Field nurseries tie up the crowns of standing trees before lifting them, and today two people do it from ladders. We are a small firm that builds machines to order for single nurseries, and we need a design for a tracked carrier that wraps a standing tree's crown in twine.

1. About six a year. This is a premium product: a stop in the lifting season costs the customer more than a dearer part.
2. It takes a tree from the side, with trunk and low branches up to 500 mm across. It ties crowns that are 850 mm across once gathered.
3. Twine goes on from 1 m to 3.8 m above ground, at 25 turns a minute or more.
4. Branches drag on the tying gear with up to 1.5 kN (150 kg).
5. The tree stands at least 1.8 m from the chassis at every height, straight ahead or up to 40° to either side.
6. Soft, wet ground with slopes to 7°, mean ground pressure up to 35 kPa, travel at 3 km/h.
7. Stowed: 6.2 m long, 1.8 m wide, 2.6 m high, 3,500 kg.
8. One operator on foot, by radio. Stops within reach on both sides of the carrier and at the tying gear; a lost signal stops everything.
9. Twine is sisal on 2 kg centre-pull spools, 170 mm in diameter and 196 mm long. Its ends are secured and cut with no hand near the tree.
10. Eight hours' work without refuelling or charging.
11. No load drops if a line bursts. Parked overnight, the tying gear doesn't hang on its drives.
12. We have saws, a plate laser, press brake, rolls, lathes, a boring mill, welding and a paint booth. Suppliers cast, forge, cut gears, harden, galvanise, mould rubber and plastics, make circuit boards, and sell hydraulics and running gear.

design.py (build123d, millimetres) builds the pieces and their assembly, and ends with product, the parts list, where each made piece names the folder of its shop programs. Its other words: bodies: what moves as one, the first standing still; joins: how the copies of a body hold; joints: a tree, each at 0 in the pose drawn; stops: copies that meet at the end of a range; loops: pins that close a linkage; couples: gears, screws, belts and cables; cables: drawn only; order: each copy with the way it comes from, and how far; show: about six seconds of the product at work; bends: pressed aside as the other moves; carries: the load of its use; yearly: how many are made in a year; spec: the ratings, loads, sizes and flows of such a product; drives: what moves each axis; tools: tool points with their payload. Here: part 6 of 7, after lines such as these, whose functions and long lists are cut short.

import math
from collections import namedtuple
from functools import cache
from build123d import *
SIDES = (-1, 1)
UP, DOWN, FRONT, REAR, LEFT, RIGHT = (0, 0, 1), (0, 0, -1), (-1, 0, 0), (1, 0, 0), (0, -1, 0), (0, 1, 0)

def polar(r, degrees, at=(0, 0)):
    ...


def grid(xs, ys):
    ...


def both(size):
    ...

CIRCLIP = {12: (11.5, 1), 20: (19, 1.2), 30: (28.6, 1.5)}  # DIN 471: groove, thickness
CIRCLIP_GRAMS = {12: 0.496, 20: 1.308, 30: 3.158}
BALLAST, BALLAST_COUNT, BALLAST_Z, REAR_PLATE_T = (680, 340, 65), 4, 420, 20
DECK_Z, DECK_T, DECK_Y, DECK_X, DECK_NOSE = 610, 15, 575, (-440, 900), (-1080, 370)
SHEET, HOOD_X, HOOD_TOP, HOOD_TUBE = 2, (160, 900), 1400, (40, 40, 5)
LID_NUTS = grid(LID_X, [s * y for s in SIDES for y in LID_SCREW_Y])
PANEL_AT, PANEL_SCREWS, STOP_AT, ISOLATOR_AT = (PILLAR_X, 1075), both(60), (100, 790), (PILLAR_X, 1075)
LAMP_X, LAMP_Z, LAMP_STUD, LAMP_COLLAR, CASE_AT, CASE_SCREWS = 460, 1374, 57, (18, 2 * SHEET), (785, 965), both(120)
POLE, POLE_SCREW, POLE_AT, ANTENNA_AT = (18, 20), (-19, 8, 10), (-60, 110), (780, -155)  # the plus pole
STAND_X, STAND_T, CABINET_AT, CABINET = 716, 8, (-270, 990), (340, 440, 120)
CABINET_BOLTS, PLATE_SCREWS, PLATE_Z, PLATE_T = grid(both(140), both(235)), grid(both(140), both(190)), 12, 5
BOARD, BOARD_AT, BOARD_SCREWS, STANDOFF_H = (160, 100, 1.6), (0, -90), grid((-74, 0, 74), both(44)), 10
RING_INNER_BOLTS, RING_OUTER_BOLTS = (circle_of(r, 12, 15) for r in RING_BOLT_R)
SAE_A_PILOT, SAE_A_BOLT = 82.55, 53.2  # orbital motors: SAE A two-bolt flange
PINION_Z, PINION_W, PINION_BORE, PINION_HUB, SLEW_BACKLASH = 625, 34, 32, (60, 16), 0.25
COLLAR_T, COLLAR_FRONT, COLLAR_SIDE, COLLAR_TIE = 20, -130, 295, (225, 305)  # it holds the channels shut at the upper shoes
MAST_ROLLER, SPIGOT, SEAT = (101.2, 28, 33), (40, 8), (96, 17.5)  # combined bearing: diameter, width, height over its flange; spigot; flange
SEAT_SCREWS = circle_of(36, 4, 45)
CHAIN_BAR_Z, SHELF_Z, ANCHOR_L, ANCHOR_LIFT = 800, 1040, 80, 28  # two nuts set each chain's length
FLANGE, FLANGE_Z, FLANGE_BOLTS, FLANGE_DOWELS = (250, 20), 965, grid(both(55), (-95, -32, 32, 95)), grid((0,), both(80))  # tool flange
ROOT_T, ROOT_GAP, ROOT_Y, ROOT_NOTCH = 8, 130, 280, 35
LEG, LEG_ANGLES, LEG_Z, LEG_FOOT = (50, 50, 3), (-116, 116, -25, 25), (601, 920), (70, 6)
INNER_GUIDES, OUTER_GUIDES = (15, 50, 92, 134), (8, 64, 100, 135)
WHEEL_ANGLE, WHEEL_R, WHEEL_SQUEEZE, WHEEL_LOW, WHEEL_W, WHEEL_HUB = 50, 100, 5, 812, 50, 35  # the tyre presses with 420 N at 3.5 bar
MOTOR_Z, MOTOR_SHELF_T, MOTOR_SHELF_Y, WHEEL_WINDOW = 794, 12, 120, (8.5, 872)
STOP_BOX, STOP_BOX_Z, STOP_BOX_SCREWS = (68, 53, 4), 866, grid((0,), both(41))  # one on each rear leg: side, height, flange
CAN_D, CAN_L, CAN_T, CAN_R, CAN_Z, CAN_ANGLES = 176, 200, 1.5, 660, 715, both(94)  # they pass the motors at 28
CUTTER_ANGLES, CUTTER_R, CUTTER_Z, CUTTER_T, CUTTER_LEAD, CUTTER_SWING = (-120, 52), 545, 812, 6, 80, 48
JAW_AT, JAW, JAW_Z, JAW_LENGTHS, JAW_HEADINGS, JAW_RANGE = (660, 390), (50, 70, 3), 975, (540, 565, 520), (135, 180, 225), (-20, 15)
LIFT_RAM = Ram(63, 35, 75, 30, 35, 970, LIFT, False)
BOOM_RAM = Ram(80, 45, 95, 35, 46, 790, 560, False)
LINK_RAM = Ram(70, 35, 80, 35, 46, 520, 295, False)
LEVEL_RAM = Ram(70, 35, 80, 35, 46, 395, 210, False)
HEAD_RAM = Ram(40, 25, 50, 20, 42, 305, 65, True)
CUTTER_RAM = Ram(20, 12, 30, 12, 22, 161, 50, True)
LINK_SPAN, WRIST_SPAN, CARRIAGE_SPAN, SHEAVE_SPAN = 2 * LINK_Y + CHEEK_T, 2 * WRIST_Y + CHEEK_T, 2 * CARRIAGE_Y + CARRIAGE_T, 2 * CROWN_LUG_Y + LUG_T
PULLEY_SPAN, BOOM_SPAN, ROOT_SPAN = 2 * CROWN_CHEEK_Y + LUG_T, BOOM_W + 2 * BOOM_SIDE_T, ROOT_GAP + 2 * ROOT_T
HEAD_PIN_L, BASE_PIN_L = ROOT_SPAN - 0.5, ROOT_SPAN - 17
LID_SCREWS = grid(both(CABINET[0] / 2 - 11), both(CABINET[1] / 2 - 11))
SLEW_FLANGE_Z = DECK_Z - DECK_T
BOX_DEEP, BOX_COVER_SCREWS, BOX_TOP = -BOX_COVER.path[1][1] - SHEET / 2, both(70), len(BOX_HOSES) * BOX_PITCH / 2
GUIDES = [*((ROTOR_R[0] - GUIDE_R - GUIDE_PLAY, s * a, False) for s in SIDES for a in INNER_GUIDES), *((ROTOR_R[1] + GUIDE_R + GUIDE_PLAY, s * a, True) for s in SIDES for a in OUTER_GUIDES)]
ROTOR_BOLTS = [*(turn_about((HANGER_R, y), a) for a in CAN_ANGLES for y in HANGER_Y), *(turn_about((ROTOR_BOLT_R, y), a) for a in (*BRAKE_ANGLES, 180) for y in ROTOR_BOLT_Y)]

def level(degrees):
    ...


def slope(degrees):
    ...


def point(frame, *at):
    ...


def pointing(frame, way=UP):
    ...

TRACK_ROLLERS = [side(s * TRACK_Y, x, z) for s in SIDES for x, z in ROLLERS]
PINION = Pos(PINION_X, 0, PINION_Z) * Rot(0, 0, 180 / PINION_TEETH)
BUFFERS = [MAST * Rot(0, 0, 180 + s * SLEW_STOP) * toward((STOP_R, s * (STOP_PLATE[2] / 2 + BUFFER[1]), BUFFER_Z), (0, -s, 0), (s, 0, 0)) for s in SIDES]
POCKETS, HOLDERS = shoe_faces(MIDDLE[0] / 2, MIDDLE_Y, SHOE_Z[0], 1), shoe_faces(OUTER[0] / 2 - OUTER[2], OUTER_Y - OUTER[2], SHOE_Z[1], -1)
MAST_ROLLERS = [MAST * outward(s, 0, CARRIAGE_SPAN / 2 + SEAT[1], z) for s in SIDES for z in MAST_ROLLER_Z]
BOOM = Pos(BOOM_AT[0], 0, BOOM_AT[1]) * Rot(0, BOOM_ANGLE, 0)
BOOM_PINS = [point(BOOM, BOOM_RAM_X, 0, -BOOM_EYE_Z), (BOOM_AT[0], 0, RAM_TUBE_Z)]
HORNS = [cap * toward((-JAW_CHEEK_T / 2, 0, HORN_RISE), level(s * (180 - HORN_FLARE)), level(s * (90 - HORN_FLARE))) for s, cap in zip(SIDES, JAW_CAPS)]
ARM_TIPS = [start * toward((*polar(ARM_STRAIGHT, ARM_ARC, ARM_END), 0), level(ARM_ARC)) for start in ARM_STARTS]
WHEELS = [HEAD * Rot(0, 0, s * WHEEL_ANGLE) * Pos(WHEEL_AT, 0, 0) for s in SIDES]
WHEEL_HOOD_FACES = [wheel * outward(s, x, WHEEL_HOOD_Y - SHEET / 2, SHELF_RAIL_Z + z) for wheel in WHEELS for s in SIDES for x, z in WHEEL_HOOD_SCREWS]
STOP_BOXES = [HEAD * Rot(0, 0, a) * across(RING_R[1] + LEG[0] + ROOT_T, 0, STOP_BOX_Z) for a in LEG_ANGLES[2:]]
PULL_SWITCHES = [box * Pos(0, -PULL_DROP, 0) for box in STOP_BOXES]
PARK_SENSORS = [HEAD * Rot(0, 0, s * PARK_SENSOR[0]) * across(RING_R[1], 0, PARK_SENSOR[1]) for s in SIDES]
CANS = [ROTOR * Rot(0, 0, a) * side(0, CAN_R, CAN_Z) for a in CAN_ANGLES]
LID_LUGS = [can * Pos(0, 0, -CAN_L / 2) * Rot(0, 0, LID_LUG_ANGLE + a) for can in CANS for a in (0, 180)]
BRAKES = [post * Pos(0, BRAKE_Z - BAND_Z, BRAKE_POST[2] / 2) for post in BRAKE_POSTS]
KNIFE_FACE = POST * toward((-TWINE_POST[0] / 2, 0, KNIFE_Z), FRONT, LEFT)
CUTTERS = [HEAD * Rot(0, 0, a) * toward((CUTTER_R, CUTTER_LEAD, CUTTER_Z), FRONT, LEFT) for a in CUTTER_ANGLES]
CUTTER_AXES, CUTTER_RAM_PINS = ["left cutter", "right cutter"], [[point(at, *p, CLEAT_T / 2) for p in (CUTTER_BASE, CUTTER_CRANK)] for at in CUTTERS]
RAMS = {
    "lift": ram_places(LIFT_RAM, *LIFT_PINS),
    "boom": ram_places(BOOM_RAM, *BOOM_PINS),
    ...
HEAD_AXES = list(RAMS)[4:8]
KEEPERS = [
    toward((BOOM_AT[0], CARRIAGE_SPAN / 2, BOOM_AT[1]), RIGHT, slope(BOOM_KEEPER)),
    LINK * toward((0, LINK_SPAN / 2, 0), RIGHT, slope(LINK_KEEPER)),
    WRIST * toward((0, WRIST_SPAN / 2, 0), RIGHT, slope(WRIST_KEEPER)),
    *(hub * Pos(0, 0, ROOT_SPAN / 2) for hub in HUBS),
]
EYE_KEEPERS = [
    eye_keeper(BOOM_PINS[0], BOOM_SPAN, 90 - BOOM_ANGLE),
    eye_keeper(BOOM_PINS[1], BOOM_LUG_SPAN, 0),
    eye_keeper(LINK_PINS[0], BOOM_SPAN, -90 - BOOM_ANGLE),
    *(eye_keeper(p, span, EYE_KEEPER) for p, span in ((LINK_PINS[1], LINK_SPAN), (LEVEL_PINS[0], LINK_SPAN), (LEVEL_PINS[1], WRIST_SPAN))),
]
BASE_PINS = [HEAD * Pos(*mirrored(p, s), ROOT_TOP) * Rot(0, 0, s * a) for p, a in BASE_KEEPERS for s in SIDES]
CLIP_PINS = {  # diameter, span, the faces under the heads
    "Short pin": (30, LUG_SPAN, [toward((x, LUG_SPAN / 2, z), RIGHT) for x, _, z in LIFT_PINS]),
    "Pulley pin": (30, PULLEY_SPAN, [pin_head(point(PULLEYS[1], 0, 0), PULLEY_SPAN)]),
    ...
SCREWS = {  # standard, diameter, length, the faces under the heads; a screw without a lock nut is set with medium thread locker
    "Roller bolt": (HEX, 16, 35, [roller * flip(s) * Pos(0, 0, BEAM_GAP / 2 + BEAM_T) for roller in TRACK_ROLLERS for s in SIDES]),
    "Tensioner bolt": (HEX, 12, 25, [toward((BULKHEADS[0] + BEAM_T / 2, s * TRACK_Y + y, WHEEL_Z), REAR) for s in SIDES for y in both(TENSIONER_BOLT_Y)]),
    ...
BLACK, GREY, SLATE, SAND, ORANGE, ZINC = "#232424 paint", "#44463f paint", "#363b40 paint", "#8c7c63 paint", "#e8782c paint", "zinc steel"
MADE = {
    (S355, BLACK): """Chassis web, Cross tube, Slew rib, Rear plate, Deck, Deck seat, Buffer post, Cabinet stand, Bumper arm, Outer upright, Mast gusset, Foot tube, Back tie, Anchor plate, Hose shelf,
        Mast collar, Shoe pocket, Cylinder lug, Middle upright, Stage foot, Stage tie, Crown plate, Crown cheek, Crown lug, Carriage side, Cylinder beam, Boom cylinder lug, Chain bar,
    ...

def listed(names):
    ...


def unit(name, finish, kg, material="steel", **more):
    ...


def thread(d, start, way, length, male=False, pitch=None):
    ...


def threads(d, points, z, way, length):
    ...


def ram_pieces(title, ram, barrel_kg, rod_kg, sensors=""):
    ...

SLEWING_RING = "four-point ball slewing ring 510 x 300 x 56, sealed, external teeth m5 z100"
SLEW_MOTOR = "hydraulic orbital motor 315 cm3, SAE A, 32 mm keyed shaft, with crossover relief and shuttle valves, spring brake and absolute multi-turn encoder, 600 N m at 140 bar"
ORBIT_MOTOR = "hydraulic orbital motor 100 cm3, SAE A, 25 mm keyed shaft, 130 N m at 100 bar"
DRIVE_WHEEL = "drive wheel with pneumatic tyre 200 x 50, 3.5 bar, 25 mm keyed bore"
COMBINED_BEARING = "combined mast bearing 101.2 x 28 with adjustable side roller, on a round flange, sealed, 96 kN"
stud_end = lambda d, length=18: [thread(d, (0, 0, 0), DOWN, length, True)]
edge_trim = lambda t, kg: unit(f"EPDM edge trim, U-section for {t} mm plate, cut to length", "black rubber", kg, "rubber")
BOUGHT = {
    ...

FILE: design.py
    "Battery": unit("lead-acid starter battery 12 V 70 Ah, L3", "black plastic", 18, "PP"),
    "Fuse box": unit("battery terminal with fuse box, 250 A, 60 A and 30 A, and cover", "red plastic", 0.25, "PA6", threads=[thread(6, (POLE_SCREW[0], -1, POLE_SCREW[2]), LEFT, POLE_SCREW[1] - 1)]),
    "Earth lug": unit("ring lug M8 of the earth strap", "tin-plated steel", 0.002, "copper"),  # only its ring is drawn
    "Antenna": unit("low antenna with M22 stud and gasket, IP67", "black plastic", 0.09, "PC", threads=[thread(22, (0, 0, 0), DOWN, 16, True, 1.5)]),
    "Deck hose trim": edge_trim(DECK_T, 0.08),
    "Deck cable trim": edge_trim(DECK_T, 0.025),
    "Lid trim": edge_trim(SHEET, 0.025),
    "Root trim": edge_trim(ROOT_T, 0.02),
    "Duct seal": unit("EPDM edge seal with hollow bulb, for 2 mm sheet, cut to length", "black rubber", 0.13, "rubber"),
    "Shelf grommet": unit("split EPDM grommet block for four 15 mm tubes and two 14 mm cables", "black rubber", 0.2, "rubber"),
    "Cabinet": unit("steel enclosure 340 x 440 x 120, IP66, with cable glands", "light grey paint", 6.5, threads=threads(6, PLATE_SCREWS, PLATE_Z, DOWN, 12) + threads(6, LID_SCREWS, CABINET[2], DOWN, 16)),
    "Cabinet lid": unit("lid of steel enclosure 340 x 440, with gasket", "light grey paint", 2.4),
    "Controller": unit("mobile controller 12 V, CAN, with 28 valve drivers of 2 A", "aluminium", 1.2, "aluminium"),
    "Radio receiver": unit("radio control receiver 12 V, CAN, with two stop contacts", "yellow plastic", 0.4, "PC"),
    "Safety relay": unit("safety relay 12 V, two stop channels, monitored manual reset, three force-guided double contacts of 8 A", "yellow plastic", 0.35, "PC"),
    "Standoff": unit("male-female hexagon standoff M3 x 10 + 6, 5.5 across flats, brass", "brass", 0.002, "brass", threads=[thread(3, (0, 0, -0.75), DOWN, 5.25, True), thread(3, (0, 0, STANDOFF_H), DOWN, 6)]),
    "Control panel": unit("operator panel 12 V with display, key switch and reset key, CAN", "#e4e0d4 plastic", 0.45, "PC", threads=threads(6, grid(PANEL_SCREWS, (0,)), 0, UP, 14)),
    "Stop button": unit("emergency stop button 22 mm, 40 mm head, twist release, 2 NC", "red plastic", 0.056, "PA6", threads=[thread(22, (0, 0, 0), DOWN, 13, True, 1.5)]),
    "Stop box": unit("push-button box 68 x 68 with wall lugs and M22 x 1.5 boss, IP66", "black plastic", 0.12, "PC", threads=[thread(22, (0, 0, STOP_BOX[1]), DOWN, 14, False, 1.5)]),
    "Pull switch": unit("pull-cord emergency stop switch with wall lugs, latching, with reset button, 2 NC, IP67, red cord and handle", "yellow plastic", 0.2, "PA6"),
    "Battery isolator": unit("battery isolator switch 12 V 250 A", "red plastic", 0.18, "PA6", threads=[thread(22, (0, 0, 0), DOWN, 13, True, 1.5)]),
    "Panel nut": unit("panel nut M22 x 1.5", "grey plastic", 0.004, "PA6", threads=[thread(22, (0, 0, 0), UP, 6, False, 1.5)]),
    "Lamp": unit("LED work lamp 12 V 6 W with hollow M8 stud and gland", "white plastic", 0.2, "aluminium", threads=[thread(8, (0, 0, -LAMP_COLLAR[1]), DOWN, LAMP_STUD - LAMP_COLLAR[1], True)]),
    "Manual case": unit("weatherproof case for the manual, 160 x 330", "white plastic", 0.35, "PP", threads=threads(6, grid((0,), CASE_SCREWS), 0, UP, 14)),
    "Slewing ring": unit(SLEWING_RING, "blackened steel", 17, threads=threads(12, RING_INNER_BOLTS, 0, UP, 26)),
    "Slewing gear": unit(SLEWING_RING, "blackened steel", 25),

    "Slew motor": unit(SLEW_MOTOR, BLACK, 17, "cast iron", threads=threads(12, grid((0,), both(SAE_A_BOLT)), 0, DOWN, 16)),
    "Slew motor shaft": unit(SLEW_MOTOR, "steel", 0.9, threads=[thread(8, (0, 0, PINION_Z + PINION_W - 0.5 - SLEW_FLANGE_Z), DOWN, 22)]),
    "Slew buffer": unit("rubber buffer 50 x 30 with stud M10", "black rubber", 0.12, "rubber", threads=[thread(10, (0, 0, 0), DOWN, 28, True)]),
    "Slew key": unit("parallel key DIN6885 A 10 x 8 x 45, steel C45", "bright steel", 0.027, "steel C45"),
    "Wheel key": unit("parallel key DIN6885 A 8 x 7 x 32, steel C45", "bright steel", 0.0133, "steel C45"),
    "Draw wire sensor": unit("draw-wire sensor 1 m, 12 V, CAN", "aluminium", 0.3, "aluminium"),
    "Chain anchor": unit("anchor bolt M16 for leaf chain LH1044", ZINC, 0.3, threads=[thread(16, (0, 0, 0), DOWN, ANCHOR_L, True)]),
    "Mast roller stub": unit(COMBINED_BEARING, "steel", 1.85, threads=threads(10, SEAT_SCREWS, -SEAT[1], UP, 16)),
    "Mast roller": unit(COMBINED_BEARING, "steel", 0.9),
    "Sheave bush": unit("wrapped composite bush 30 x 34 x 30", "tin-plated steel", 0.046),
    "Ear bush": unit("wrapped composite bush 20 x 23 x 20", "tin-plated steel", 0.015),
    "Cutter bush": unit("wrapped composite bush 12 x 14 x 8", "tin-plated steel", 0.0023),
    "Lever shim": unit("shim washer 12 x 24, pack of 0.2 mm leaves, stainless", "stainless steel", 0.0047, "stainless steel"),
    "Cutter pivot": unit("shoulder screw 12 x 10, M10, hardened and ground", "blackened steel", 0.034, threads=stud_end(10, 16)),
    "Post shim": unit("shim washer 16 x 32, pack of 0.2 mm leaves, stainless", "stainless steel", 0.0047, "stainless steel"),
    "Boom manifold": unit("proportional valve manifold, two sections, 12 V, with CAN coil driver and two sensor sockets", "aluminium", 9, "aluminium"),
    "Head valve block": unit("proportional valve block, 7 closed-centre sections, 12 V, CAN, with reducing valves for jaws (140 bar), arms (115 bar), cutters and orbit (60 bar), and crossover relief for the orbit", "aluminium", 11, "aluminium", threads=threads(6, grid((0,), BOX_COVER_SCREWS), BOX_DEEP, DOWN, 14)),
    "Hose clamp": unit("triple hose clamp 22 mm", "black plastic", 0.08, "PP"),
    "Angle sensor": unit("angle sensor (two-axis inclinometer) 12 V, CAN, IP67, M12 plug", "black plastic", 0.12, "PA6"),
    **ram_pieces("Lift", LIFT_RAM, 13, 8),
    **ram_pieces("Boom", BOOM_RAM, 17, 11, "a CAN pressure sensor on each chamber, "),
    **ram_pieces("Link", LINK_RAM, 8.5, 5.6),
    **ram_pieces("Level", LEVEL_RAM, 6.3, 4.5),
    **ram_pieces("Head", HEAD_RAM, 2.3, 1.3, "built-in CAN position sensor, "),
    **ram_pieces("Cutter", CUTTER_RAM, 0.6, 0.2),
    "Grease nipple": unit("grease nipple M8x1, DIN 71412 A, straight", ZINC, 0.0044, threads=[thread(8, (0, 0, 0), DOWN, 5.5, True, 1)]),
    **{f"Circlip {d}": unit(f"shaft circlip DIN 471 {d} x {t}, groove {groove} x {t + 0.1:.1f}", "blackened spring steel", CIRCLIP_GRAMS[d] / 1000, "spring steel", flexible=True) for d, (groove, t) in CIRCLIP.items()},
    "Horn tip": unit("soft end cap for 34 mm tube, stretch fit", "#e8782c plastic", 0.06, "rubber"),
    "Arm plug": unit("ribbed tube plug for 48 x 6 tube", "black plastic", 0.015, "LDPE"),
    "Orbit motor": unit(ORBIT_MOTOR, BLACK, 5.4, "cast iron"),
    "Orbit motor shaft": unit(ORBIT_MOTOR, "steel", 0.5, threads=[thread(8, (0, 0, WHEEL_LOW + WHEEL_HUB - 0.5 - MOTOR_Z), DOWN, 22)]),
    "Drive wheel hub": unit(DRIVE_WHEEL, "black paint", 0.5, "aluminium"),
    "Drive wheel tyre": unit(DRIVE_WHEEL, "black rubber", 0.45, "rubber"),
    "Park sensor": unit("inductive sensor M12 x 1, 10 mm on all metals, 12 V, M12 plug", "nickel", 0.05, "brass", threads=[thread(12, (0, 0, 0), UP, 96, True, 1)]),
    "Sensor nut": unit("sensor nut M12 x 1", "nickel", 0.005, "brass", threads=[thread(12, (0, 0, 0), UP, 4, False, 1)]),
    "Twine spool": unit("centre-pull spool of sisal twine, 2 kg", "#c8b07c plastic", 2, "sisal", prop=True),
    "Twine eye": unit("ceramic eyelet 8 x 14 x 20", "white plastic", 0.009, "ceramic"),
    "Canister eye": unit("ceramic eyelet 8 x 14 x 4", "white plastic", 0.004, "ceramic"),
    "Bearing outer ring": {"bought": "BEARING 6201"},
    "Bearing inner ring": {"bought": "BEARING 6201"},
    "Engine nut": {"bought": "ISO7040 M12"},
    "Anchor nut": {"bought": "ISO4032 M16"},
    "Lamp nut": {"bought": "ISO7040 M8"},
    "Knife nut": {"bought": "ISO7040 M5"},
    "Brake washer": {"bought": "ISO7089 M8"},
    "Rotor washer": {"bought": "ISO7089 M8"},
    "Shelf washer": {"bought": "ISO7089 M10"},
    "Brake nut": {"bought": "ISO4032 M8"},
    "Pivot nut": {"bought": "ISO4032 M10"},
    "Wing nut": {"bought": "DIN315 M8"},
    "Clinch nut": {"bought": "CLINCH M6"},
    "Flange dowel": {"bought": "ISO2338 12x32"},
    "Flange washer": {"bought": "ISO7089 M16"},
    **{name: {"bought": f"{standard} M{d}x{length}"} for name, (standard, d, length, _) in SCREWS.items()},
}
PIECES = {**{name: {"folder": name.lower().replace(" ", "_"), "material": material, "finish": finish} for (material, finish), names in MADE.items() for name in listed(names)}, **BOUGHT}


# ================================================================ order of assembly
JOINS, PLACED = [], []


def of(name, *numbers):
    return [f"{name}-{k}" for k in numbers]


def first(name, count):
    return of(name, *range(1, count + 1))


def put(copies, way=None, travel=300, weld="", press="", glue="", snap="", clamp="", **more):
    """One step; weld, press, glue, snap and clamp name what each of its copies is joined to."""
    copies = listed(copies) if isinstance(copies, str) else copies
    PLACED.extend(c for c in copies if c[0] != "@")
    JOINS.extend([c, other, kind] for kind, others in (("weld", weld), ("press", press), ("glue", glue), ("snap", snap), ("clamp", clamp)) if others for other in listed(others) for c in copies)
    return {"put": copies, **({"from": list(way), "travel": travel} if way else {}), **more}


def welded(a, b):
    JOINS.append([a, b, "weld"])


def group(name, *steps):
    return {"group": name, "steps": list(steps)}


def drive_in(name, *numbers, aside=None):
    """The steps for screws: those that point one way go in together; aside is their way to the hole."""
    _, _, length, places = SCREWS[name]
    ways = {}
    for k in numbers or range(1, len(places) + 1):
        ways.setdefault(pointing(places[k - 1]), []).append(f"{name}-{k}")
    return [put(copies, path=[[(length + 5) * v for v in way], aside]) if aside else put(copies, way, length + 5) for way, copies in ways.items()]


def pin_in(name, k, clip, beyond=10):
    d, span, places = CLIP_PINS[name]
    return [put(of(name, k), pointing(places[k - 1]), span + beyond), put(of(f"Circlip {d}", clip), pointing(places[k - 1], DOWN), 7)]


def hinge_pin_in(pin, flag, k, span, bolt):
    way = pointing(KEEPERS[k - 1])
    return [group(pin, put(pin), put(flag, way, 20, weld=pin), put(of("Grease nipple", k), way, 10)), put("@" + pin, way, span + 10), *drive_in(*bolt)]


def flag_pin_in(pin, flag, keeper_at, span, bolt):
    way = pointing(keeper_at)
    return [group(pin, put(pin), put(flag, way, 20, weld=pin)), put("@" + pin, way, span + 10), *drive_in(*bolt)]


def eye_pin_in(pin, k, span):
    return flag_pin_in(pin, f"Keeper 35-{k}", EYE_KEEPERS[k - 1], span, ("Keeper bolt", 3 + k))


def base_pin_in(k):
    return flag_pin_in(f"Base pin-{k}", f"Keeper 20-{k}", BASE_PINS[k - 1], BASE_PIN_L, ("Head keeper bolt", 4 + k))


def beam_steps(k, s):
    out, inner, outer = (0, s, 0), f"Beam inner plate-{k}", f"Beam outer plate-{k}"
    bars, parts = range(4 * k - 3, 4 * k + 1), [*of("Beam bulkhead", 2 * k - 1, 2 * k), f"Beam roof-{k}"]
    for part in parts:
        welded(part, outer)
    return [
        put(f"Drive housing-{k}", out, 100, weld=f"Chassis web-{k}"),
        put(inner, out, 100, weld=f"Cross tube-1, Cross tube-2, Drive housing-{k}"),
        put(of("Idler guide", *bars[:2]), out, 100, weld=inner),
        put(parts[:2], out, 200, weld=inner),
        put(parts[2:], out, 200, weld=inner),
        group(outer, put(outer), put(of("Idler guide", *bars[2:]), (0, -s, 0), 40, weld=outer)),
        put("@" + outer, out, 100),
    ]


def running_gear_steps(k, s):
    out, rollers = (0, s, 0), range(5 * k - 4, 5 * k + 1)
    return [
        put(f"Idler yoke-{k}, Idler wheel-{k}, Track tensioner-{k}", FRONT, 1000),
        *drive_in("Tensioner bolt", 2 * k - 1, 2 * k),
        *(put(f"Roller shaft-{n}, Track roller-{n}", DOWN if n % 5 else UP, 120 if n % 5 else 110) for n in rollers),
        *(put(of("Roller shim", 2 * n - 1, 2 * n), DOWN if n % 5 else UP, 70) for n in rollers),
        *drive_in("Roller bolt", *range(10 * k - 9, 10 * k + 1)),
        put(f"Travel motor-{k}, Travel hub-{k}", out, 350),
        put(of("Travel drive screw", *range(9 * k - 8, 9 * k + 1)), (0, -s, 0), 190),
        put(f"Sprocket-{k}", out, 150),
        *drive_in("Sprocket screw", *range(9 * k - 8, 9 * k + 1)),
        group(f"guard {k}", put(f"Roller guard-{k}"), put(of("Guard rib", 3 * k - 2, 3 * k - 1, 3 * k), out, 20, weld=f"Roller guard-{k}")),
        put(f"@guard {k}", out, 60),
        *drive_in("Guard bolt", *range(4 * k - 3, 4 * k + 1)),
        put(f"Rubber track-{k}", in_place="wound"),  # levered on with the idler pushed back
    ]


def tank_steps(k, s):
    floor, shell, back, out, inward = f"Tank floor-{k}", f"Tank shell-{k}", f"Tank back-{k}", (0, s, 0), (0, -s, 0)
    return [
        group(
            f"tank {k}",
            put(floor),
            put(shell, UP, 50, weld=floor),
            put(back, inward, 50, weld=f"{floor}, {shell}"),
            put(f"Tank lid-{k}", UP, 50, weld=f"{shell}, {back}"),
            put(of("Tank socket", 2 * k - 1), out, 30, weld=shell),
            put(("Suction socket-1, Tank socket-2", "Tank socket-4, Tank socket-5")[k - 1], inward, 30, weld=back),
            put(of("Tank socket", 5 + k), DOWN, 30, weld=floor),
            put(f"Drain plug-{k}", DOWN, 30),
            put(f"Sight glass-{k}", out, 30),
            put(("Suction cock-1, Tank fitting-1", "Fuel cock-1, Fuel elbow-1")[k - 1], inward, 30),
            put(f"Tank gasket-{k}", UP, 20),
            put(f"Tank cover-{k}", UP, 20),
            *drive_in("Cover screw", *range(6 * k - 5, 6 * k + 1)),
            put(f"Filler cap-{k}", UP, 60),
            *drive_in("Filler screw", 3 * k - 2, 3 * k - 1, 3 * k),
        ),
        put(f"@tank {k}", UP, 900),
    ]


def anchor_steps(*numbers, travel=60):
    """Each chain anchor goes in with its upper nut on."""
    anchors = [step for k in numbers for step in (group(f"anchor {k}", put(f"Chain anchor-{k}"), put(f"Anchor nut-{4 + k}", DOWN, ANCHOR_L)), put(f"@anchor {k}", UP, travel))]
    return [*anchors, put(of("Anchor nut", *numbers), DOWN, 45)]


def shoe_steps(k, at):
    """Grease keeps shim and shoe in their frame until they are between the channels."""
    return [put(f"{part}-{k}", pointing(at), 15) for part in ("Shoe shim", "Guide shoe")]


def hub_bushes(k):
    return [put(of("Bush 30", n), way, 40, press=f"Head hub-{k}") for n, way in ((2 * k - 1, DOWN), (2 * k, UP))]


def jaw_steps(k, s):
    hub, root, middle, tip, cap = (f"{name} {part}-{k}" for name, part in (("Head", "hub"), ("Jaw", "root tube"), ("Jaw", "middle tube"), ("Jaw", "tip tube"), ("Jaw", "cap")))
    heading = lambda n, turn=0: level(s * (JAW_HEADINGS[n] + turn))
    return [
        group(
            f"jaw {k}",
            put(root),
            put(middle, heading(1), 60, weld=root),
            put(tip, heading(2), 60, weld=middle),
            put(cap, FRONT, 30, weld=tip),
            put(f"Jaw horn-{k}", FRONT, 30, weld=cap),
            put(f"Jaw ear-{k}", heading(0, 90), 30, weld=root),
            *(put(of("Jaw cheek", n), (0, 0, s * z), 30, weld=root) for n, z in ((2 * k - 1, -1), (2 * k, 1))),
            put(hub, UP, 150, weld=f"Jaw cheek-{2 * k - 1}, Jaw cheek-{2 * k}"),
            *hub_bushes(k),
            put(f"Ear bush-{k}", UP, 30, press=f"Jaw ear-{k}"),
            put(f"Horn tip-{k}", pointing(HORNS[k - 1]), 60, press=f"Jaw horn-{k}"),
        ),
        put(f"@jaw {k}", path=[[*polar(150, s * 30), 0], [0, s * 700, 0]]),
        *hinge_pin_in(f"Head pin-{k}", f"Keeper 30-{k}", 3 + k, ROOT_SPAN, ("Head keeper bolt", k)),
        *pin_in("Fork pin", k, k),
    ]


def arm_steps(k):
    """The cylinder is pinned to the arm on the bench; the second goes in round the first one's hub."""
    lever, arm = f"Arm lever-{k}", f"Gathering arm-{k}"
    return [
        group(
            f"arm {k}",
            put(lever),
            put(f"Head hub-{2 + k}", UP, 150, weld=lever),
            put(arm, UP, 80, weld=lever),
            *hub_bushes(2 + k),
            put(f"Arm plug-{k}", pointing(ARM_TIPS[k - 1]), 30, press=arm),
            put(f"Ear bush-{2 + k}", UP, 30, press=lever),
            put(f"Head cylinder barrel-{2 + k}, Head cylinder rod-{2 + k}", REAR, 60),
            *pin_in("Fork pin", 2 + k, 2 + k),
        ),
        put(f"@arm {k}", path=[[-60, 0, 0], [0, 85 * SIDES[k - 1], 0], [-280, 0, 0]]),
        *base_pin_in(2 + k),
        *hinge_pin_in(f"Head pin-{2 + k}", f"Keeper 30-{2 + k}", 5 + k, ROOT_SPAN, ("Head keeper bolt", 2 + k)),
    ]


def guide_steps(up):
    """The outer rollers go on before the rotor, the inner ones after it."""
    numbers = [k for k, guide in enumerate(GUIDES, 1) if guide[2] == up]
    for k in numbers:
        JOINS.append([f"Bearing outer ring-{k}", f"Guide roller-{k}", "snap"])  # 0.1 tight, behind the lip
    rollers = [group(f"guide {k}", put(f"Guide roller-{k}"), put(f"Bearing outer ring-{k}, Bearing inner ring-{k}", UP if up else DOWN, 30)) for k in numbers]
    return [*rollers, *(put(f"@guide {k}", path=[[0, 0, -25], [*polar(-150, GUIDES[k - 1][1]), 0] if abs(GUIDES[k - 1][1]) == INNER_GUIDES[2] else [0, 0, -300]]) for k in numbers), put(of("Circlip 12", *numbers), DOWN, 12)]


def twine_steps(k):
    way, out, shell, post = pointing(CANS[k - 1]), pointing(BRAKES[k - 1]), f"Canister shell-{k}", f"Brake post-{k}"
    return [
        group(
            f"canister {k}",
            put(shell),
            put(f"Canister back-{k}", way, 30, weld=shell),
            put(of("Canister hanger", 2 * k - 1, 2 * k), UP, 40, weld=shell),
            *(put(f"Lid lug-{n}", pointing(LID_LUGS[n - 1], REAR), 30, weld=shell) for n in (2 * k - 1, 2 * k)),
            put(f"Canister eye-{k}", way, 20, glue=f"Canister back-{k}"),
            *drive_in("Lid stud", 2 * k - 1, 2 * k),
        ),
        put(f"@canister {k}", DOWN, 100),
        group(
            f"brake {k}",
            put(post),
            put(of("Twine eye", 2 * k - 1, 2 * k), out, 30, glue=post),
            *(put(f"Brake {part}-{k}", out, 30) for part in ("seat", "disc", "spring", "washer")),
            *drive_in("Brake screw", k),
            put(f"Brake nut-{k}", pointing(BRAKES[k - 1], DOWN), 20),
        ),
        put(f"@brake {k}", DOWN, 100),
    ]


def spool_steps(k):
    """As at every refill."""
    way = pointing(CANS[k - 1], DOWN)
    return [put(f"Twine spool-{k}", path=[[(CAN_L + 25) * v for v in way], [0, 0, -300]]), put(f"Canister lid-{k}", way, 20), put(of("Wing nut", 2 * k - 1, 2 * k), way, 20)]


def cutter_steps(k):
    inward, out, lever, ends = pointing(CUTTERS[k - 1]), pointing(CUTTERS[k - 1], DOWN), f"Cutter lever-{k}", (2 * k - 1, 2 * k)
    return [
        put(f"Twine cleat-{k}, Lever shim-{k}", inward, 20),
        group(f"lever {k}", put(lever), put(of("Cutter bush", *ends), inward, 15, press=lever)),
        put(f"@lever {k}", inward, 30, turn={"at": point(CUTTERS[k - 1], 0, 0), "axis": out, "angle": 10}),
        put(f"Cutter pivot-{k}", inward, 30),
        put(f"Pivot nut-{k}", out, 15),
        put(f"Twine knife-{1 + k}", inward, 20),
        *drive_in("Cutter screw", *ends),
        put(f"Cutter cylinder barrel-{k}, Cutter cylinder rod-{k}", UP, 120),
        *(step for n in ends for step in pin_in("Cutter pin", n, len(GUIDES) + n)),
    ]


def orbit_drive_steps(k):
    halves, out, fixings = of("Wheel hood", 2 * k - 1, 2 * k), pointing(WHEELS[k - 1], REAR), range(4 * k - 3, 4 * k + 1)
    return [
        put(f"Nip plate-{k}", DOWN, 50),
        put(f"Motor shelf-{k}", DOWN, 50),
        put(of("Shelf washer", *fixings), DOWN, 20),
        *drive_in("Shelf bolt", *fixings),
        put(f"Drive wheel hub-{k}, Drive wheel tyre-{k}", out, 200),
        group(f"orbit motor {k}", put(f"Orbit motor-{k}, Orbit motor shaft-{k}"), put(f"Wheel key-{k}", out, 20)),
        put(f"@orbit motor {k}", DOWN, 100),
        *drive_in("Orbit motor screw", 2 * k - 1, 2 * k),
        put(f"End washer-{1 + k}", path=[[0, 0, 17], list(Vector(out) * 150)]),
        *drive_in("Shaft end bolt", 1 + k),
        group(
            f"wheel hood {k}",
            put(f"Wheel lid-{k}"),
            put(halves[0], DOWN, 20, weld=f"Wheel lid-{k}"),
            put(halves[1], DOWN, 80, weld=f"Wheel lid-{k}, {halves[0]}"),
            *(put(f"Clinch nut-{len(LID_NUTS) + n}", pointing(WHEEL_HOOD_FACES[n - 1], DOWN), 10, press=f"Wheel hood-{(n + 1) // 2}") for n in fixings),
        ),
        put(f"@wheel hood {k}", out, 250),
        *drive_in("Wheel hood screw", *fixings),
    ]


PAIRS, BANDS = list(enumerate(SIDES, 1)), ("Left rotor band-1", "Right rotor band-1")
BOOM_UP = pointing(BOOM)
# Every weldment is bored, blasted and painted before anything is pressed or screwed to it; the steps leave that out
ORDER = [
    # chassis weldment, MAG welded in a jig
    put("Chassis web-1"),
    put(first("Cross tube", 2), RIGHT, 900, weld="Chassis web-1"),
    put(first("Slew rib", 2), RIGHT, 100, weld="Chassis web-1"),
    put("Chassis web-2", RIGHT, 200, weld="Cross tube-1, Cross tube-2, Slew rib-1, Slew rib-2"),
    put("Rear plate-1", REAR, 100, weld="Chassis web-1, Chassis web-2"),
    *(step for k, s in PAIRS for step in beam_steps(k, s)),
    put("Deck-1", UP, 100, weld="Chassis web-1, Chassis web-2, Slew rib-1, Slew rib-2"),
    put([*first("Hood post", 4), "Cabinet stand-1", "Deck seat-1", *first("Buffer post", 2)], UP, 100, weld="Deck-1"),
    put("Hood side rail-1", UP, 100, weld="Hood post-1, Hood post-3"),
    put("Hood side rail-2", UP, 100, weld="Hood post-2, Hood post-4"),
    put(first("Hood cross rail", 2), UP, 100, weld="Hood side rail-1, Hood side rail-2"),
    put("Hood cross rail-3", UP, 100, weld="Hood side rail-1, Hood side rail-2, Cabinet stand-1"),
    put("Filter plate-1", DOWN, 50, weld="Hood cross rail-2, Hood cross rail-3"),
    put("Deck hose trim-1, Deck cable trim-1", UP, 30, snap="Deck-1"),
    # running gear, bumper and ballast
    *(step for k, s in PAIRS for step in running_gear_steps(k, s)),
    group("bumper", put("Bumper-1"), put(first("Bumper arm", 2), REAR, 50, weld="Bumper-1")),
    put("@bumper", FRONT, 300),
    *drive_in("Bumper bolt"),
    *(put(plate, REAR, 200) for plate in first("Ballast plate", BALLAST_COUNT)),
    *drive_in("Ballast bolt"),
    # slew drive
    *(put(f"Slew buffer-{k}", pointing(at), 35) for k, at in enumerate(BUFFERS, 1)),
    group("slew motor", put("Slew motor-1, Slew motor shaft-1"), put("Slew key-1", pointing(PINION, REAR), 20)),
    put("@slew motor", DOWN, 450),
    *drive_in("Slew motor bolt"),
    put("Slew pinion-1", UP, 60),
    put("End washer-1", UP, 20),
    *drive_in("Shaft end bolt", 1),
    # power pack, tanks, valves and electrics
    put(first("Engine mount", 4), UP, 40),
    group("power pack", put("Engine-1, Engine fan-1, Air filter-1, Silencer-1, Pump coupling-1"), put("Pump-1", LEFT, 60), *drive_in("Pump screw")),
    put("@power pack", UP, 800),
    put(first("Engine nut", 4), UP, 25),
    put("Cooler-1", RIGHT, 350),
    *drive_in("Cooler bolt"),
    group("duct", put("Cooler duct-1"), put("Cooler duct-2", REAR, 20, weld="Cooler duct-1"), *(put(f"Duct seal-{k}", (0, s, 0), 20, press="Cooler duct-1, Cooler duct-2") for k, s in PAIRS)),
    put("@duct", RIGHT, 200),
    *drive_in("Duct screw"),
    put("Return filter-1", REAR, 200),
    *drive_in("Filter screw"),
    put("Valve bank-1", UP, 200),
    *drive_in("Valve bank bolt"),
    put("Earth lug-1", UP, 10),
    *drive_in("Earth bolt"),
    *(step for k, s in PAIRS for step in tank_steps(k, s)),
    *drive_in("Tank bolt"),
    put("Cabinet-1", REAR, 200),
    *drive_in("Cabinet screw"),
    group(
        "electrics",
        put("Mounting plate-1"),
        put(["Controller-1", "Radio receiver-1", "Safety relay-1", "Angle sensor-4", *first("Standoff", len(BOARD_SCREWS))], REAR, 30),
        *drive_in("Controller screw"),
        *drive_in("Sensor screw", 7, 8),
        put("Relay board-1", REAR, 50),
        *drive_in("Board screw"),
    ),
    put("@electrics", REAR, 200),
    *drive_in("Plate screw"),
    put("Cabinet lid-1", REAR, 100),
    *drive_in("Lid screw"),
    put("Battery frame-1", REAR, 250),
    put("Battery-1", path=[[0, 0, 15], [250, 0, 0]]),
    put("Battery strap-1", UP, 220),
    *drive_in("Strap bolt"),
    put("Fuse box-1", UP, 30, clamp="Battery-1"),
    *drive_in("Terminal screw"),
    # covers
    group(
        "pillar",
        put("Pillar cover-1"),
        put(of("Clinch nut", 5, 6, 7, 8), DOWN, 10, press="Pillar cover-1"),
        put("Grab handle-1, Control panel-1, Stop button-1", LEFT, 60),
        put("Stop button-2, Battery isolator-1", RIGHT, 60),
        put("Panel nut-1", RIGHT, 60),
        put("Panel nut-2, Panel nut-3", LEFT, 60),
        *drive_in("Fitting screw", 1, 2, 3, 4),
    ),
    put("@pillar", UP, 850),
    *(step for k, s in PAIRS for step in drive_in("Pillar screw", k, k + 2, aside=[0, s * 150, 0])),
    group("bonnet", put("Valve bonnet-1"), put(first("Clinch nut", 4), DOWN, 10, press="Valve bonnet-1")),
    put("@bonnet", UP, 850),
    *(step for k, s in PAIRS for step in (group(f"lid {k}", put(f"Bonnet lid-{k}"), put(f"Lid trim-{k}", (0, -s, 0), 180, press=f"Bonnet lid-{k}")), put(f"@lid {k}", UP, 30))),
    *drive_in("Bonnet screw"),
    group("roof", put("Roof-1"), put("Antenna-1", UP, 30), put("Panel nut-4", DOWN, 20)),
    put("@roof", UP, 100),
    *drive_in("Roof screw"),
    put("Rain cap-1", UP, 40, clamp="Silencer-1"),
    *(step for k, s in PAIRS for step in (put(f"Lamp-{k}", (0, s, 0), 60), put(f"Lamp nut-{k}", path=[[0, -20 * s, 0], [0, 0, -62], [0, 300 * s, 0]]))),
    group("service panel", put("Service panel-1"), put("Manual case-1", LEFT, 30), *drive_in("Fitting screw", 5, 6)),
    *(put(panel, path=[[0, 3 * s, 0], [0, 0, -30], [0, 300 * s, 0]]) for panel, s in zip(("@service panel", "Cooler panel-1"), SIDES)),  # up behind the lamps
    put("Rear panel-1", REAR, 250),
    *drive_in("Panel screw"),
    # mast
    group(
        "mast",
        put("Turntable-1"),
        put("Gear guard-1, Table seat-1, Slew lug-1", DOWN, 50, weld="Turntable-1"),
        put(first("Outer upright", 2), UP, 50, weld="Turntable-1"),
        *(put(f"Mast gusset-{k}", FRONT, 200, weld=f"Turntable-1, Outer upright-{k}") for k in (1, 2)),
        put(["Foot tube-1", *first("Back tie", 2)], REAR, 100, weld="Outer upright-1, Outer upright-2"),
        put(of("Cylinder lug", 1, 2), UP, 100, weld="Foot tube-1"),
        put("Anchor plate-1", REAR, 100, weld="Outer upright-1, Outer upright-2, Back tie-2"),
        put("Hose bar-1", UP, 100, weld="Anchor plate-1"),
        put("Hose saddle-1", UP, 120, weld="Hose bar-1"),
        *(put(f"Mast stay-{k}", (0, s, 0), 200, weld="Turntable-1, Anchor plate-1") for k, s in PAIRS),
        put("Mast collar-1", UP, 100, weld="Outer upright-1, Outer upright-2"),
        *(put(of("Mast strap", 3 * k - 2, 3 * k - 1), (0, s, 0), 20, weld=f"Outer upright-{k}") for k, s in PAIRS),
        *(put(of("Mast strap", 3 * k), (0, s, 0), 20, weld="Foot tube-1") for k, s in PAIRS),
        put("Hose shelf-1", REAR, 100, weld="Back tie-1"),
        put("Shelf grommet-1", UP, 30, snap="Hose shelf-1"),
        put("Slewing ring-1, Slewing gear-1", DOWN, 80),
        *drive_in("Outer ring screw"),
    ),
    put("@mast", UP, 900),
    *drive_in("Inner ring bolt"),
    put("Pinion hatch-1", UP, 50),
    *drive_in("Hatch screw"),
    put("Lift cylinder barrel-1, Lift cylinder rod-1", UP, 1100),
    *pin_in("Short pin", 1, 1),
    put("Draw wire sensor-1", UP, 60),
    *drive_in("Draw wire screw"),
    group(
        "middle stage",
        put("Middle upright-1"),
        put(first("Stage tie", 3), RIGHT, 50, weld="Middle upright-1"),
        put("Middle upright-2", RIGHT, 50, weld="Stage tie-1, Stage tie-2, Stage tie-3"),
        *(put(f"Stage foot-{k}", DOWN, 30, weld=f"Middle upright-{k}") for k in (1, 2)),
        put("Crown plate-1", REAR, 50, weld="Stage tie-3, Middle upright-1, Middle upright-2"),
        put(of("Cylinder lug", 3, 4), DOWN, 100, weld="Crown plate-1"),
        put(first("Crown cheek", 2), UP, 100, weld="Crown plate-1"),
        put(first("Crown lug", 2), UP, 100, weld="Crown plate-1"),
        *(step for k, at in enumerate(POCKETS, 1) for step in (put(f"Shoe pocket-{k}", pointing(at), 20, weld=f"Middle upright-{(k + 2) // 3}"), *shoe_steps(k, at))),
    ),
    put("@middle stage", UP, 1500),
    *pin_in("Short pin", 2, 2, COLLAR_SIDE),
    *anchor_steps(1, 2, travel=250),
    *(step for k, at in enumerate(HOLDERS, 1) for step in (group(f"shoe {k}", put(f"Shoe holder-{k}"), *shoe_steps(6 + k, at)), put(f"@shoe {k}", UP, 250))),
    *(step for k, at in enumerate(HOLDERS, 1) for step in drive_in("Upper shoe bolt", 2 * k - 1, 2 * k, aside=[0, math.copysign(200, at.position.Y), 0])),
    group(
        "carriage",
        put("Carriage side-1"),
        put("Cylinder beam-1, Chain bar-1, Manifold shelf-1, Carriage tie-1", RIGHT, 50, weld="Carriage side-1"),
        put("Carriage side-2", RIGHT, 50, weld="Cylinder beam-1, Chain bar-1, Manifold shelf-1, Carriage tie-1"),
        *(put(f"Hose ladder-{k}", (0, s, 0), 50, weld=f"Carriage side-{k}") for k, s in PAIRS),
        put(first("Boom cylinder lug", 2), FRONT, 100, weld="Cylinder beam-1"),
        put("Carriage apron-1", FRONT, 100, weld="Carriage side-1, Carriage side-2"),
        *(put(f"Mast roller stub-{k}, Mast roller-{k}", pointing(at), 30) for k, at in enumerate(MAST_ROLLERS, 1)),
        *drive_in("Mast roller screw"),
        *(put(f"Ladder bar-{k}", (0, s, 0), 30) for k, s in PAIRS),
        *drive_in("Ladder screw"),
        *drive_in("Apron bolt"),
        put("Boom manifold-1", FRONT, 200),
        *drive_in("Manifold screw", 1, 2, aside=[-200, 0, 0]),
        *drive_in("Manifold screw", 3, 4),
        *anchor_steps(3, 4),
    ),
    put("@carriage", UP, 1550),
    *drive_in("Stop screw"),
    *(step for k in (1, 2) for step in (group(f"sheave {k}", put(f"Chain sheave-{k}"), put(f"Sheave bush-{k}", LEFT, 40, press=f"Chain sheave-{k}")), put(f"@sheave {k}", UP, 150))),
    put(first("Hose pulley", 2), UP, 150),
    *pin_in("Sheave pin", 1, 4),
    *pin_in("Pulley pin", 1, 3),
    # boom, outer link and wrist
    group(
        "boom",
        put("Boom side-1"),
        put(of("Ear spacer", 1, 2), RIGHT, 50, weld="Boom side-1"),
        put(first("Boom web", 2), RIGHT, 50, weld="Boom side-1"),
        group("right boom side", put("Boom side-2"), put(of("Ear spacer", 3, 4), LEFT, 50, weld="Boom side-2")),
        put("@right boom side", RIGHT, 50),
        put("Boom boss-1, Tip boss-1", RIGHT, 300, weld="Boom side-1, Boom side-2"),
        *(put(f"Bush {d}-{k}", (0, s, 0), 60, press=boss) for d, boss in ((50, "Boom boss-1"), (40, "Tip boss-1")) for k, s in PAIRS),
        put("Boom cover-1", BOOM_UP, 60),
        *drive_in("Boom cover screw"),
        *(put(of("Hose clamp", 2 * k - 1, 2 * k), (0, s, 0), 50) for k, s in PAIRS),
        *drive_in("Clamp bolt"),
        put("Angle sensor-1", RIGHT, 50),
        *drive_in("Sensor screw", 1, 2),
    ),
    put("@boom", FRONT, 400),
    *hinge_pin_in("Boom pin-1", "Keeper 50-1", 1, CARRIAGE_SPAN, ("Keeper bolt", 1)),
    put("Boom cylinder barrel-1, Boom cylinder rod-1", slope(225), 200, turn={"at": BOOM_PINS[1], "axis": RIGHT, "angle": -12}),
    *eye_pin_in("Ear pin-1", 1, BOOM_SPAN),
    *eye_pin_in("Boom cylinder pin-1", 2, CARRIAGE_SPAN),
    group(
        "outer link",
        put("Link cheek-1"),
        put(of("Link spacer", 1, 2), RIGHT, 50, weld="Link cheek-1"),
        put(first("Link web", 2), RIGHT, 50, weld="Link cheek-1"),
        group("right cheek", put("Link cheek-2"), put(of("Link spacer", 3, 4), LEFT, 50, weld="Link cheek-2")),
        put("@right cheek", RIGHT, 100),
        put("Nose boss-1", RIGHT, 200, weld="Link cheek-1, Link cheek-2"),
        put(first("Box post", 2), LEFT, 50, weld="Link cheek-1"),
        put("Box plate-1", LEFT, 50, weld="Box post-1, Box post-2"),
        *(put(f"Bush 40-{2 + k}", (0, s, 0), 60, press="Nose boss-1") for k, s in PAIRS),
        put("Head valve block-1", LEFT, 50),
        *drive_in("Head valve screw"),
        put("Box cover-1", LEFT, 130),
        *drive_in("Box cover screw"),
        put("Angle sensor-2", RIGHT, 50),
        *drive_in("Sensor screw", 3, 4),
    ),
    put("@outer link", FRONT, 400),
    *hinge_pin_in("Link pin-1", "Keeper 40-1", 2, LINK_SPAN, ("Keeper bolt", 2)),
    put("Link cylinder barrel-1, Link cylinder rod-1", BOOM_UP, 300),
    *eye_pin_in("Ear pin-2", 3, BOOM_SPAN),
    *eye_pin_in("Long pin-1", 4, LINK_SPAN),
    group(
        "wrist",
        put("Wrist flange-1"),
        *(step for k, s in PAIRS for step in (put(f"Wrist cheek-{k}", REAR, 50, weld="Wrist flange-1"), put(f"Horn spacer-{k}", UP, 100, weld=f"Wrist cheek-{k}"))),
    ),
    put("@wrist", FRONT, 300),
    *hinge_pin_in("Wrist pin-1", "Keeper 40-2", 3, WRIST_SPAN, ("Keeper bolt", 3)),
    put("Level cylinder barrel-1, Level cylinder rod-1", slope(115), 300),
    *eye_pin_in("Long pin-2", 5, LINK_SPAN),
    *eye_pin_in("Horn pin-1", 6, WRIST_SPAN),
    # the head, built on a bench
    group(
        "head",
        put("Ring floor-1"),
        put("Ring floor-2", RIGHT, 50, weld="Ring floor-1"),
        *(put(f"Ring inner wall-{k}", UP, 50, weld=f"Ring floor-{k}") for k in (1, 2)),
        *(put(skirt, UP, 120, weld=f"Ring floor-{k}") for k, skirt in ((1, "Left skirt-1"), (2, "Right skirt-1"))),
        *(put(f"Ring top-{k}", UP, 50, weld=f"Ring inner wall-{k}, {skirt}") for k, skirt in ((1, "Left skirt-1"), (2, "Right skirt-1"))),
        *(put(f"Ring end-{k}", FRONT, 50, weld=f"Ring floor-{k}, Ring top-{k}") for k in (1, 2)),
        *(put([f"Post sleeve-{n}" for n, guide in enumerate(GUIDES, 1) if guide[1] * s > 0], DOWN, 60, weld=f"Ring floor-{k}, Ring top-{k}") for k, s in PAIRS),
        *(put(of("Cutter arm", 2 * k - 1, 2 * k), level(180 + a), 50, weld=f"Ring inner wall-{k}") for k, a in enumerate(CUTTER_ANGLES, 1)),
        *(put(f"Cutter plate-{k}", pointing(at), 50, weld=f"Cutter arm-{2 * k - 1}, Cutter arm-{2 * k}") for k, at in enumerate(CUTTERS, 1)),
        *(put(f"Knife holder-{k}", pointing(at), 50, weld=f"Cutter plate-{k}") for k, at in enumerate(CUTTERS, 1)),
        put("Root floor-1", UP, 50, weld="Ring top-1, Ring top-2, Left skirt-1, Right skirt-1, Ring inner wall-1, Ring inner wall-2"),
        put("Root wall-1", UP, 50, weld="Root floor-1"),
        put(first("Root rib", 2), UP, 150, weld="Root floor-1, Root wall-1"),
        *(put(f"Fork ear-{k}", (0, s, 0), 50, weld=f"Root rib-{k}") for k, s in PAIRS),
        *(put(f"Corner ear-{k}", UP, 150, weld=f"Root wall-1, Root rib-{3 - k}") for k in (1, 2)),
        put("Root top-1", UP, 50, weld="Root wall-1, Root rib-1, Root rib-2"),
        put("Head flange-1", REAR, 50, weld="Root floor-1, Root wall-1, Root top-1"),
        *(put(f"Parking leg-{n}", level(a), 60, weld="Left skirt-1" if a < 0 else "Right skirt-1") for n, a in enumerate(LEG_ANGLES, 1)),
        *(put(f"Leg foot-{n}", DOWN, 30, weld=f"Parking leg-{n}") for n in (1, 2, 3, 4)),
        *(put(f"Stop plate-{k}", pointing(at), 30, weld=f"Parking leg-{4 - k % 2}") for k, at in enumerate((*STOP_BOXES, *PULL_SWITCHES), 1)),
        *(put(of("Shelf gusset", 2 * k - 1, 2 * k), level(s * WHEEL_ANGLE), 60, weld="Left skirt-1" if s < 0 else "Right skirt-1") for k, s in PAIRS),
        *(put(f"Shelf rail-{n}", DOWN, 50, weld=f"Shelf gusset-{n}") for n in (1, 2, 3, 4)),
        put(first("Root trim", 2), REAR, 30, snap="Root wall-1"),
        *(put(f"Root trim-{k}", way, 30, snap=plate) for k, way, plate in ((3, DOWN, "Root floor-1"), (4, UP, "Root top-1"))),
        *(put(part, pointing(at), 60) for k, at in enumerate(STOP_BOXES, 1) for part in (f"Stop box-{k}", f"Stop button-{2 + k}")),
        *(put(f"Pull switch-{k}", pointing(at), 60) for k, at in enumerate(PULL_SWITCHES, 1)),
        *drive_in("Stop box screw"),
        put(first("Flange dowel", 2), REAR, 30, press="Head flange-1"),
        *cutter_steps(1),
        *cutter_steps(2),
        put(first("Post shim", len(GUIDES)), DOWN, 60),
        put(first("Guide post", len(GUIDES)), DOWN, 60),
        put(of("End washer", *range(4, 4 + len(GUIDES))), UP, 12),
        *drive_in("Post bolt"),
        *guide_steps(True),
        group(
            "rotor",
            put("Rotor ring-1"),
            put(first("Rotor sleeve", len(ROTOR_BOLTS)), DOWN, 30, weld="Rotor ring-1"),
            *(put(band, DOWN, 30, weld="Rotor ring-1") for band in (*BANDS, *first("Inner rotor band", 2))),
            put("Rotor floor-1", DOWN, 30, weld=", ".join([*BANDS, *first("Inner rotor band", 2), *first("Rotor sleeve", len(ROTOR_BOLTS))])),
            put(first("Rotor end", 2), DOWN, 70, weld="Rotor floor-1"),
            *twine_steps(1),
            *twine_steps(2),
            group(
                "twine post",
                put("Twine post-1"),
                put("Post cap-1", UP, 30, weld="Twine post-1"),
                *(put(blade, pointing(KNIFE_FACE), 20) for blade in ("Knife guard-1", "Twine knife-1", "Knife guard-2")),
                *drive_in("Knife screw"),
                put(first("Knife nut", 2), path=[list(Vector(pointing(KNIFE_FACE)) * -10), [0, 0, -40]]),
            ),
            put("@twine post", DOWN, 100),
            put(first("Rotor washer", len(ROTOR_BOLTS)), UP, 10),
            *drive_in("Rotor bolt"),
        ),
        put("@rotor", DOWN, 400),
        *guide_steps(False),
        *(step for k, at in enumerate(PARK_SENSORS, 1) for step in (put(f"Sensor nut-{2 * k - 1}", DOWN, 40), *(put(copy, pointing(at), 90) for copy in (f"Park sensor-{k}", f"Sensor nut-{2 * k}")))),
        *orbit_drive_steps(1),
        *orbit_drive_steps(2),
        *arm_steps(1),
        *arm_steps(2),
        *(step for k, s in PAIRS for step in (put(f"Head cylinder barrel-{k}, Head cylinder rod-{k}", pointing(RAMS[HEAD_AXES[k - 1]][0], REAR), 300), *base_pin_in(k), *jaw_steps(k, s))),
        put("Angle sensor-3", UP, 30),
        *drive_in("Sensor screw", 5, 6),
    ),
    put("@head", FRONT, 300),
    put(first("Flange washer", len(FLANGE_BOLTS)), REAR, 20),
    *drive_in("Flange bolt"),
    *spool_steps(1),
    *spool_steps(2),
]
for k in (1, 2):
    welded(f"Boom web-{k}", "Boom side-2")
    welded(f"Link web-{k}", "Link cheek-2")
for a, b in (("Ring top-1", "Ring top-2"), ("Left skirt-1", "Right skirt-1"), ("Ring inner wall-1", "Ring inner wall-2"), BANDS, first("Inner rotor band", 2)):
    welded(a, b)


# ================================================================ bodies and joints
def copies(names):
    """The copies named; a piece's name stands for all of its copies."""
    return [copy for name in listed(names) for copy in PLACED if name in (copy, copy.rpartition("-")[0])]


def jaw_body(k):
    return copies(f"Head hub-{k}, Jaw root tube-{k}, Jaw middle tube-{k}, Jaw tip tube-{k}, Jaw cap-{k}, Jaw horn-{k}, Horn tip-{k}, Jaw ear-{k}") + of("Jaw cheek", 2 * k - 1, 2 * k) + of("Bush 30", 2 * k - 1, 2 * k) + copies(f"Ear bush-{k}, Fork pin-{k}, Circlip 20-{k}")


def arm_body(k):
    return copies(f"Head hub-{2 + k}, Arm lever-{k}, Gathering arm-{k}, Arm plug-{k}, Ear bush-{2 + k}, Fork pin-{2 + k}, Circlip 20-{2 + k}") + of("Bush 30", 2 * k + 3, 2 * k + 4)


HANDS = ((1, "left"), (2, "right"))
BODIES = {
    "chassis": ["Deck-1"],
    **{f"{hand} sprocket": [f"Travel hub-{k}", f"Sprocket-{k}", *of("Sprocket screw", *range(9 * k - 8, 9 * k + 1))] for k, hand in HANDS},
    **{f"{hand} idler": [f"Idler wheel-{k}"] for k, hand in HANDS},
    **{f"track roller {n}": [f"Track roller-{n}"] for n in range(1, len(TRACK_ROLLERS) + 1)},
    "slew pinion": copies("Slew motor shaft, Slew key, Slew pinion, End washer-1, Shaft end bolt-1"),

    "mast": copies("""Slewing gear, Outer ring screw, Turntable, Gear guard, Outer upright, Mast gusset, Foot tube, Back tie, Anchor plate, Mast stay, Hose bar, Hose shelf, Cylinder lug-1, Cylinder lug-2,
        Table seat, Slew lug, Mast collar, Mast strap, Hose saddle, Shoe holder, Upper shoe bolt, Lift cylinder barrel, Short pin-1, Circlip 30-1, Draw wire sensor, Draw wire screw, Chain anchor-1, Chain anchor-2, Shelf grommet, Pinion hatch, Hatch screw""")
    + of("Anchor nut", 1, 2, 5, 6) + of("Guide shoe", *range(7, 13)) + of("Shoe shim", *range(7, 13)),
    "middle stage": copies("""Middle upright, Stage foot, Stage tie, Crown plate, Crown cheek, Crown lug, Cylinder lug-3, Cylinder lug-4, Shoe pocket, Stop screw,
        Lift cylinder rod, Short pin-2, Circlip 30-2, Sheave pin, Circlip 30-4, Pulley pin, Circlip 30-3""")
    + first("Guide shoe", 6) + first("Shoe shim", 6),
    **{f"{hand} sheave": [f"Chain sheave-{k}", f"Sheave bush-{k}"] for k, hand in HANDS},
    **{f"hose pulley {k}": [f"Hose pulley-{k}"] for k in (1, 2)},
    "carriage": copies("""Carriage side, Mast roller stub, Mast roller screw, Cylinder beam, Boom cylinder lug, Chain bar, Manifold shelf, Carriage tie, Carriage apron, Hose ladder, Ladder bar,
        Ladder screw, Apron bolt, Boom manifold, Manifold screw, Chain anchor-3, Chain anchor-4, Boom pin, Keeper 50, Grease nipple-1, Keeper bolt-1, Boom cylinder pin, Keeper 35-2, Keeper bolt-5""")
    + of("Anchor nut", 3, 4, 7, 8),
    **{f"mast roller {k}": [f"Mast roller-{k}"] for k in (1, 2, 3, 4)},
    "boom": copies("""Boom side, Boom web, Boom boss, Tip boss, Bush 50, Bush 40-1, Bush 40-2, Ear spacer, Boom cover, Boom cover screw,
        Hose clamp, Clamp bolt, Angle sensor-1, Sensor screw-1, Sensor screw-2, Ear pin, Keeper 35-1, Keeper bolt-4, Keeper 35-3, Keeper bolt-6"""),
    "outer link": copies("""Link cheek, Link web, Nose boss, Link spacer, Box post, Box plate, Head valve block, Head valve screw, Box cover, Box cover screw, Bush 40-3, Bush 40-4, Angle sensor-2,
        Sensor screw-3, Sensor screw-4, Link pin, Keeper 40-1, Grease nipple-2, Keeper bolt-2, Long pin, Keeper 35-4, Keeper 35-5, Keeper bolt-7, Keeper bolt-8"""),
    "head": copies("""Wrist cheek, Horn spacer, Wrist flange, Wrist pin, Keeper 40-2, Keeper bolt-3, Horn pin, Keeper 35-6, Keeper bolt-9, Flange dowel, Flange washer, Flange bolt, Head flange, Ring floor, Ring top,
        Ring inner wall, Left skirt, Right skirt, Ring end, Guide post, Bearing inner ring, Parking leg, Leg foot, Motor shelf, Shelf gusset, Root floor, Root top, Root wall, Root rib,
        Root trim, Fork ear, Corner ear, Head pin, Keeper 30, Head keeper bolt, Orbit motor, Orbit motor screw, Park sensor, Sensor nut, Angle sensor-3, Sensor screw-5, Sensor screw-6, Base pin, Keeper 20,
        Post sleeve, Post shim, Post bolt, Shelf rail, Shelf washer, Shelf bolt, Nip plate, Wheel hood, Wheel lid, Wheel hood screw, Stop plate, Stop box, Stop box screw, Stop button-3, Stop button-4, Pull switch,
        Cutter arm, Cutter plate, Knife holder, Twine cleat, Twine knife-2, Twine knife-3, Cutter screw, Cutter pivot, Pivot nut, Lever shim, Cutter pin-1, Cutter pin-3""")
    + of("Grease nipple", 3, 4, 5, 6, 7) + of("End washer", *range(4, 4 + len(GUIDES))) + of("Clinch nut", *range(9, 17)) + first("Circlip 12", len(GUIDES)) + of("Circlip 12", len(GUIDES) + 1, len(GUIDES) + 3),
    **{f"{hand} jaw": jaw_body(k) for k, hand in HANDS},
    **{f"{hand} arm": arm_body(k) for k, hand in HANDS},
    **{f"{hand} cutter": [f"Cutter lever-{k}", *of("Cutter bush", 2 * k - 1, 2 * k), f"Cutter pin-{2 * k}", f"Circlip 12-{len(GUIDES) + 2 * k}"] for k, hand in HANDS},
    **{f"{axis} {part}": [f"Cutter cylinder {part}-{k}"] for k, axis in enumerate(CUTTER_AXES, 1) for part in ("barrel", "rod")},
    **{f"{axis} {part}": [f"{axis.title()} cylinder {part}-1"] for axis in ("boom", "link", "level") for part in ("barrel", "rod")},
    **{f"{axis} {part}": [f"Head cylinder {part}-{k}"] for k, axis in enumerate(HEAD_AXES, 1) for part in ("barrel", "rod")},
    **{f"guide roller {k}": [f"Guide roller-{k}", f"Bearing outer ring-{k}"] for k in range(1, len(GUIDES) + 1)},
    **{f"{hand} drive wheel": copies(f"Orbit motor shaft-{k}, Wheel key-{k}, Drive wheel hub-{k}, Drive wheel tyre-{k}, End washer-{1 + k}, Shaft end bolt-{1 + k}") for k, hand in HANDS},
    "rotor": copies("""Rotor ring, Left rotor band, Right rotor band, Inner rotor band, Rotor floor, Rotor end, Rotor sleeve, Rotor washer, Rotor bolt, Canister shell, Canister back, Canister eye,
        Canister hanger, Canister lid, Lid lug, Lid stud, Twine spool, Wing nut, Brake post, Brake seat, Brake disc, Brake spring, Brake washer, Brake screw, Brake nut, Twine eye, Twine post, Post cap,
        Twine knife-1, Knife guard, Knife screw, Knife nut"""),
}


def joint(name, on, moves, at, axis, span=None, kind="hinge"):
    return {"name": name, "type": kind, "on": on, "moves": moves, "at": list(at.position if isinstance(at, Location) else at), "axis": list(axis), **({"range": list(span)} if span else {})}


def ram_joints(axis, ram, on, pin):
    """The barrel swings on its pin and the rod slides in it."""
    barrel, piston = RAMS[axis]
    out = round((piston.position - barrel.position).length, 1)
    return [joint(f"{axis} barrel", on, f"{axis} barrel", barrel, pin, (-30, 30)), joint(f"{axis} rod", f"{axis} barrel", f"{axis} rod", piston, pointing(barrel, REAR), (-out, ram.stroke - out), "slide")]
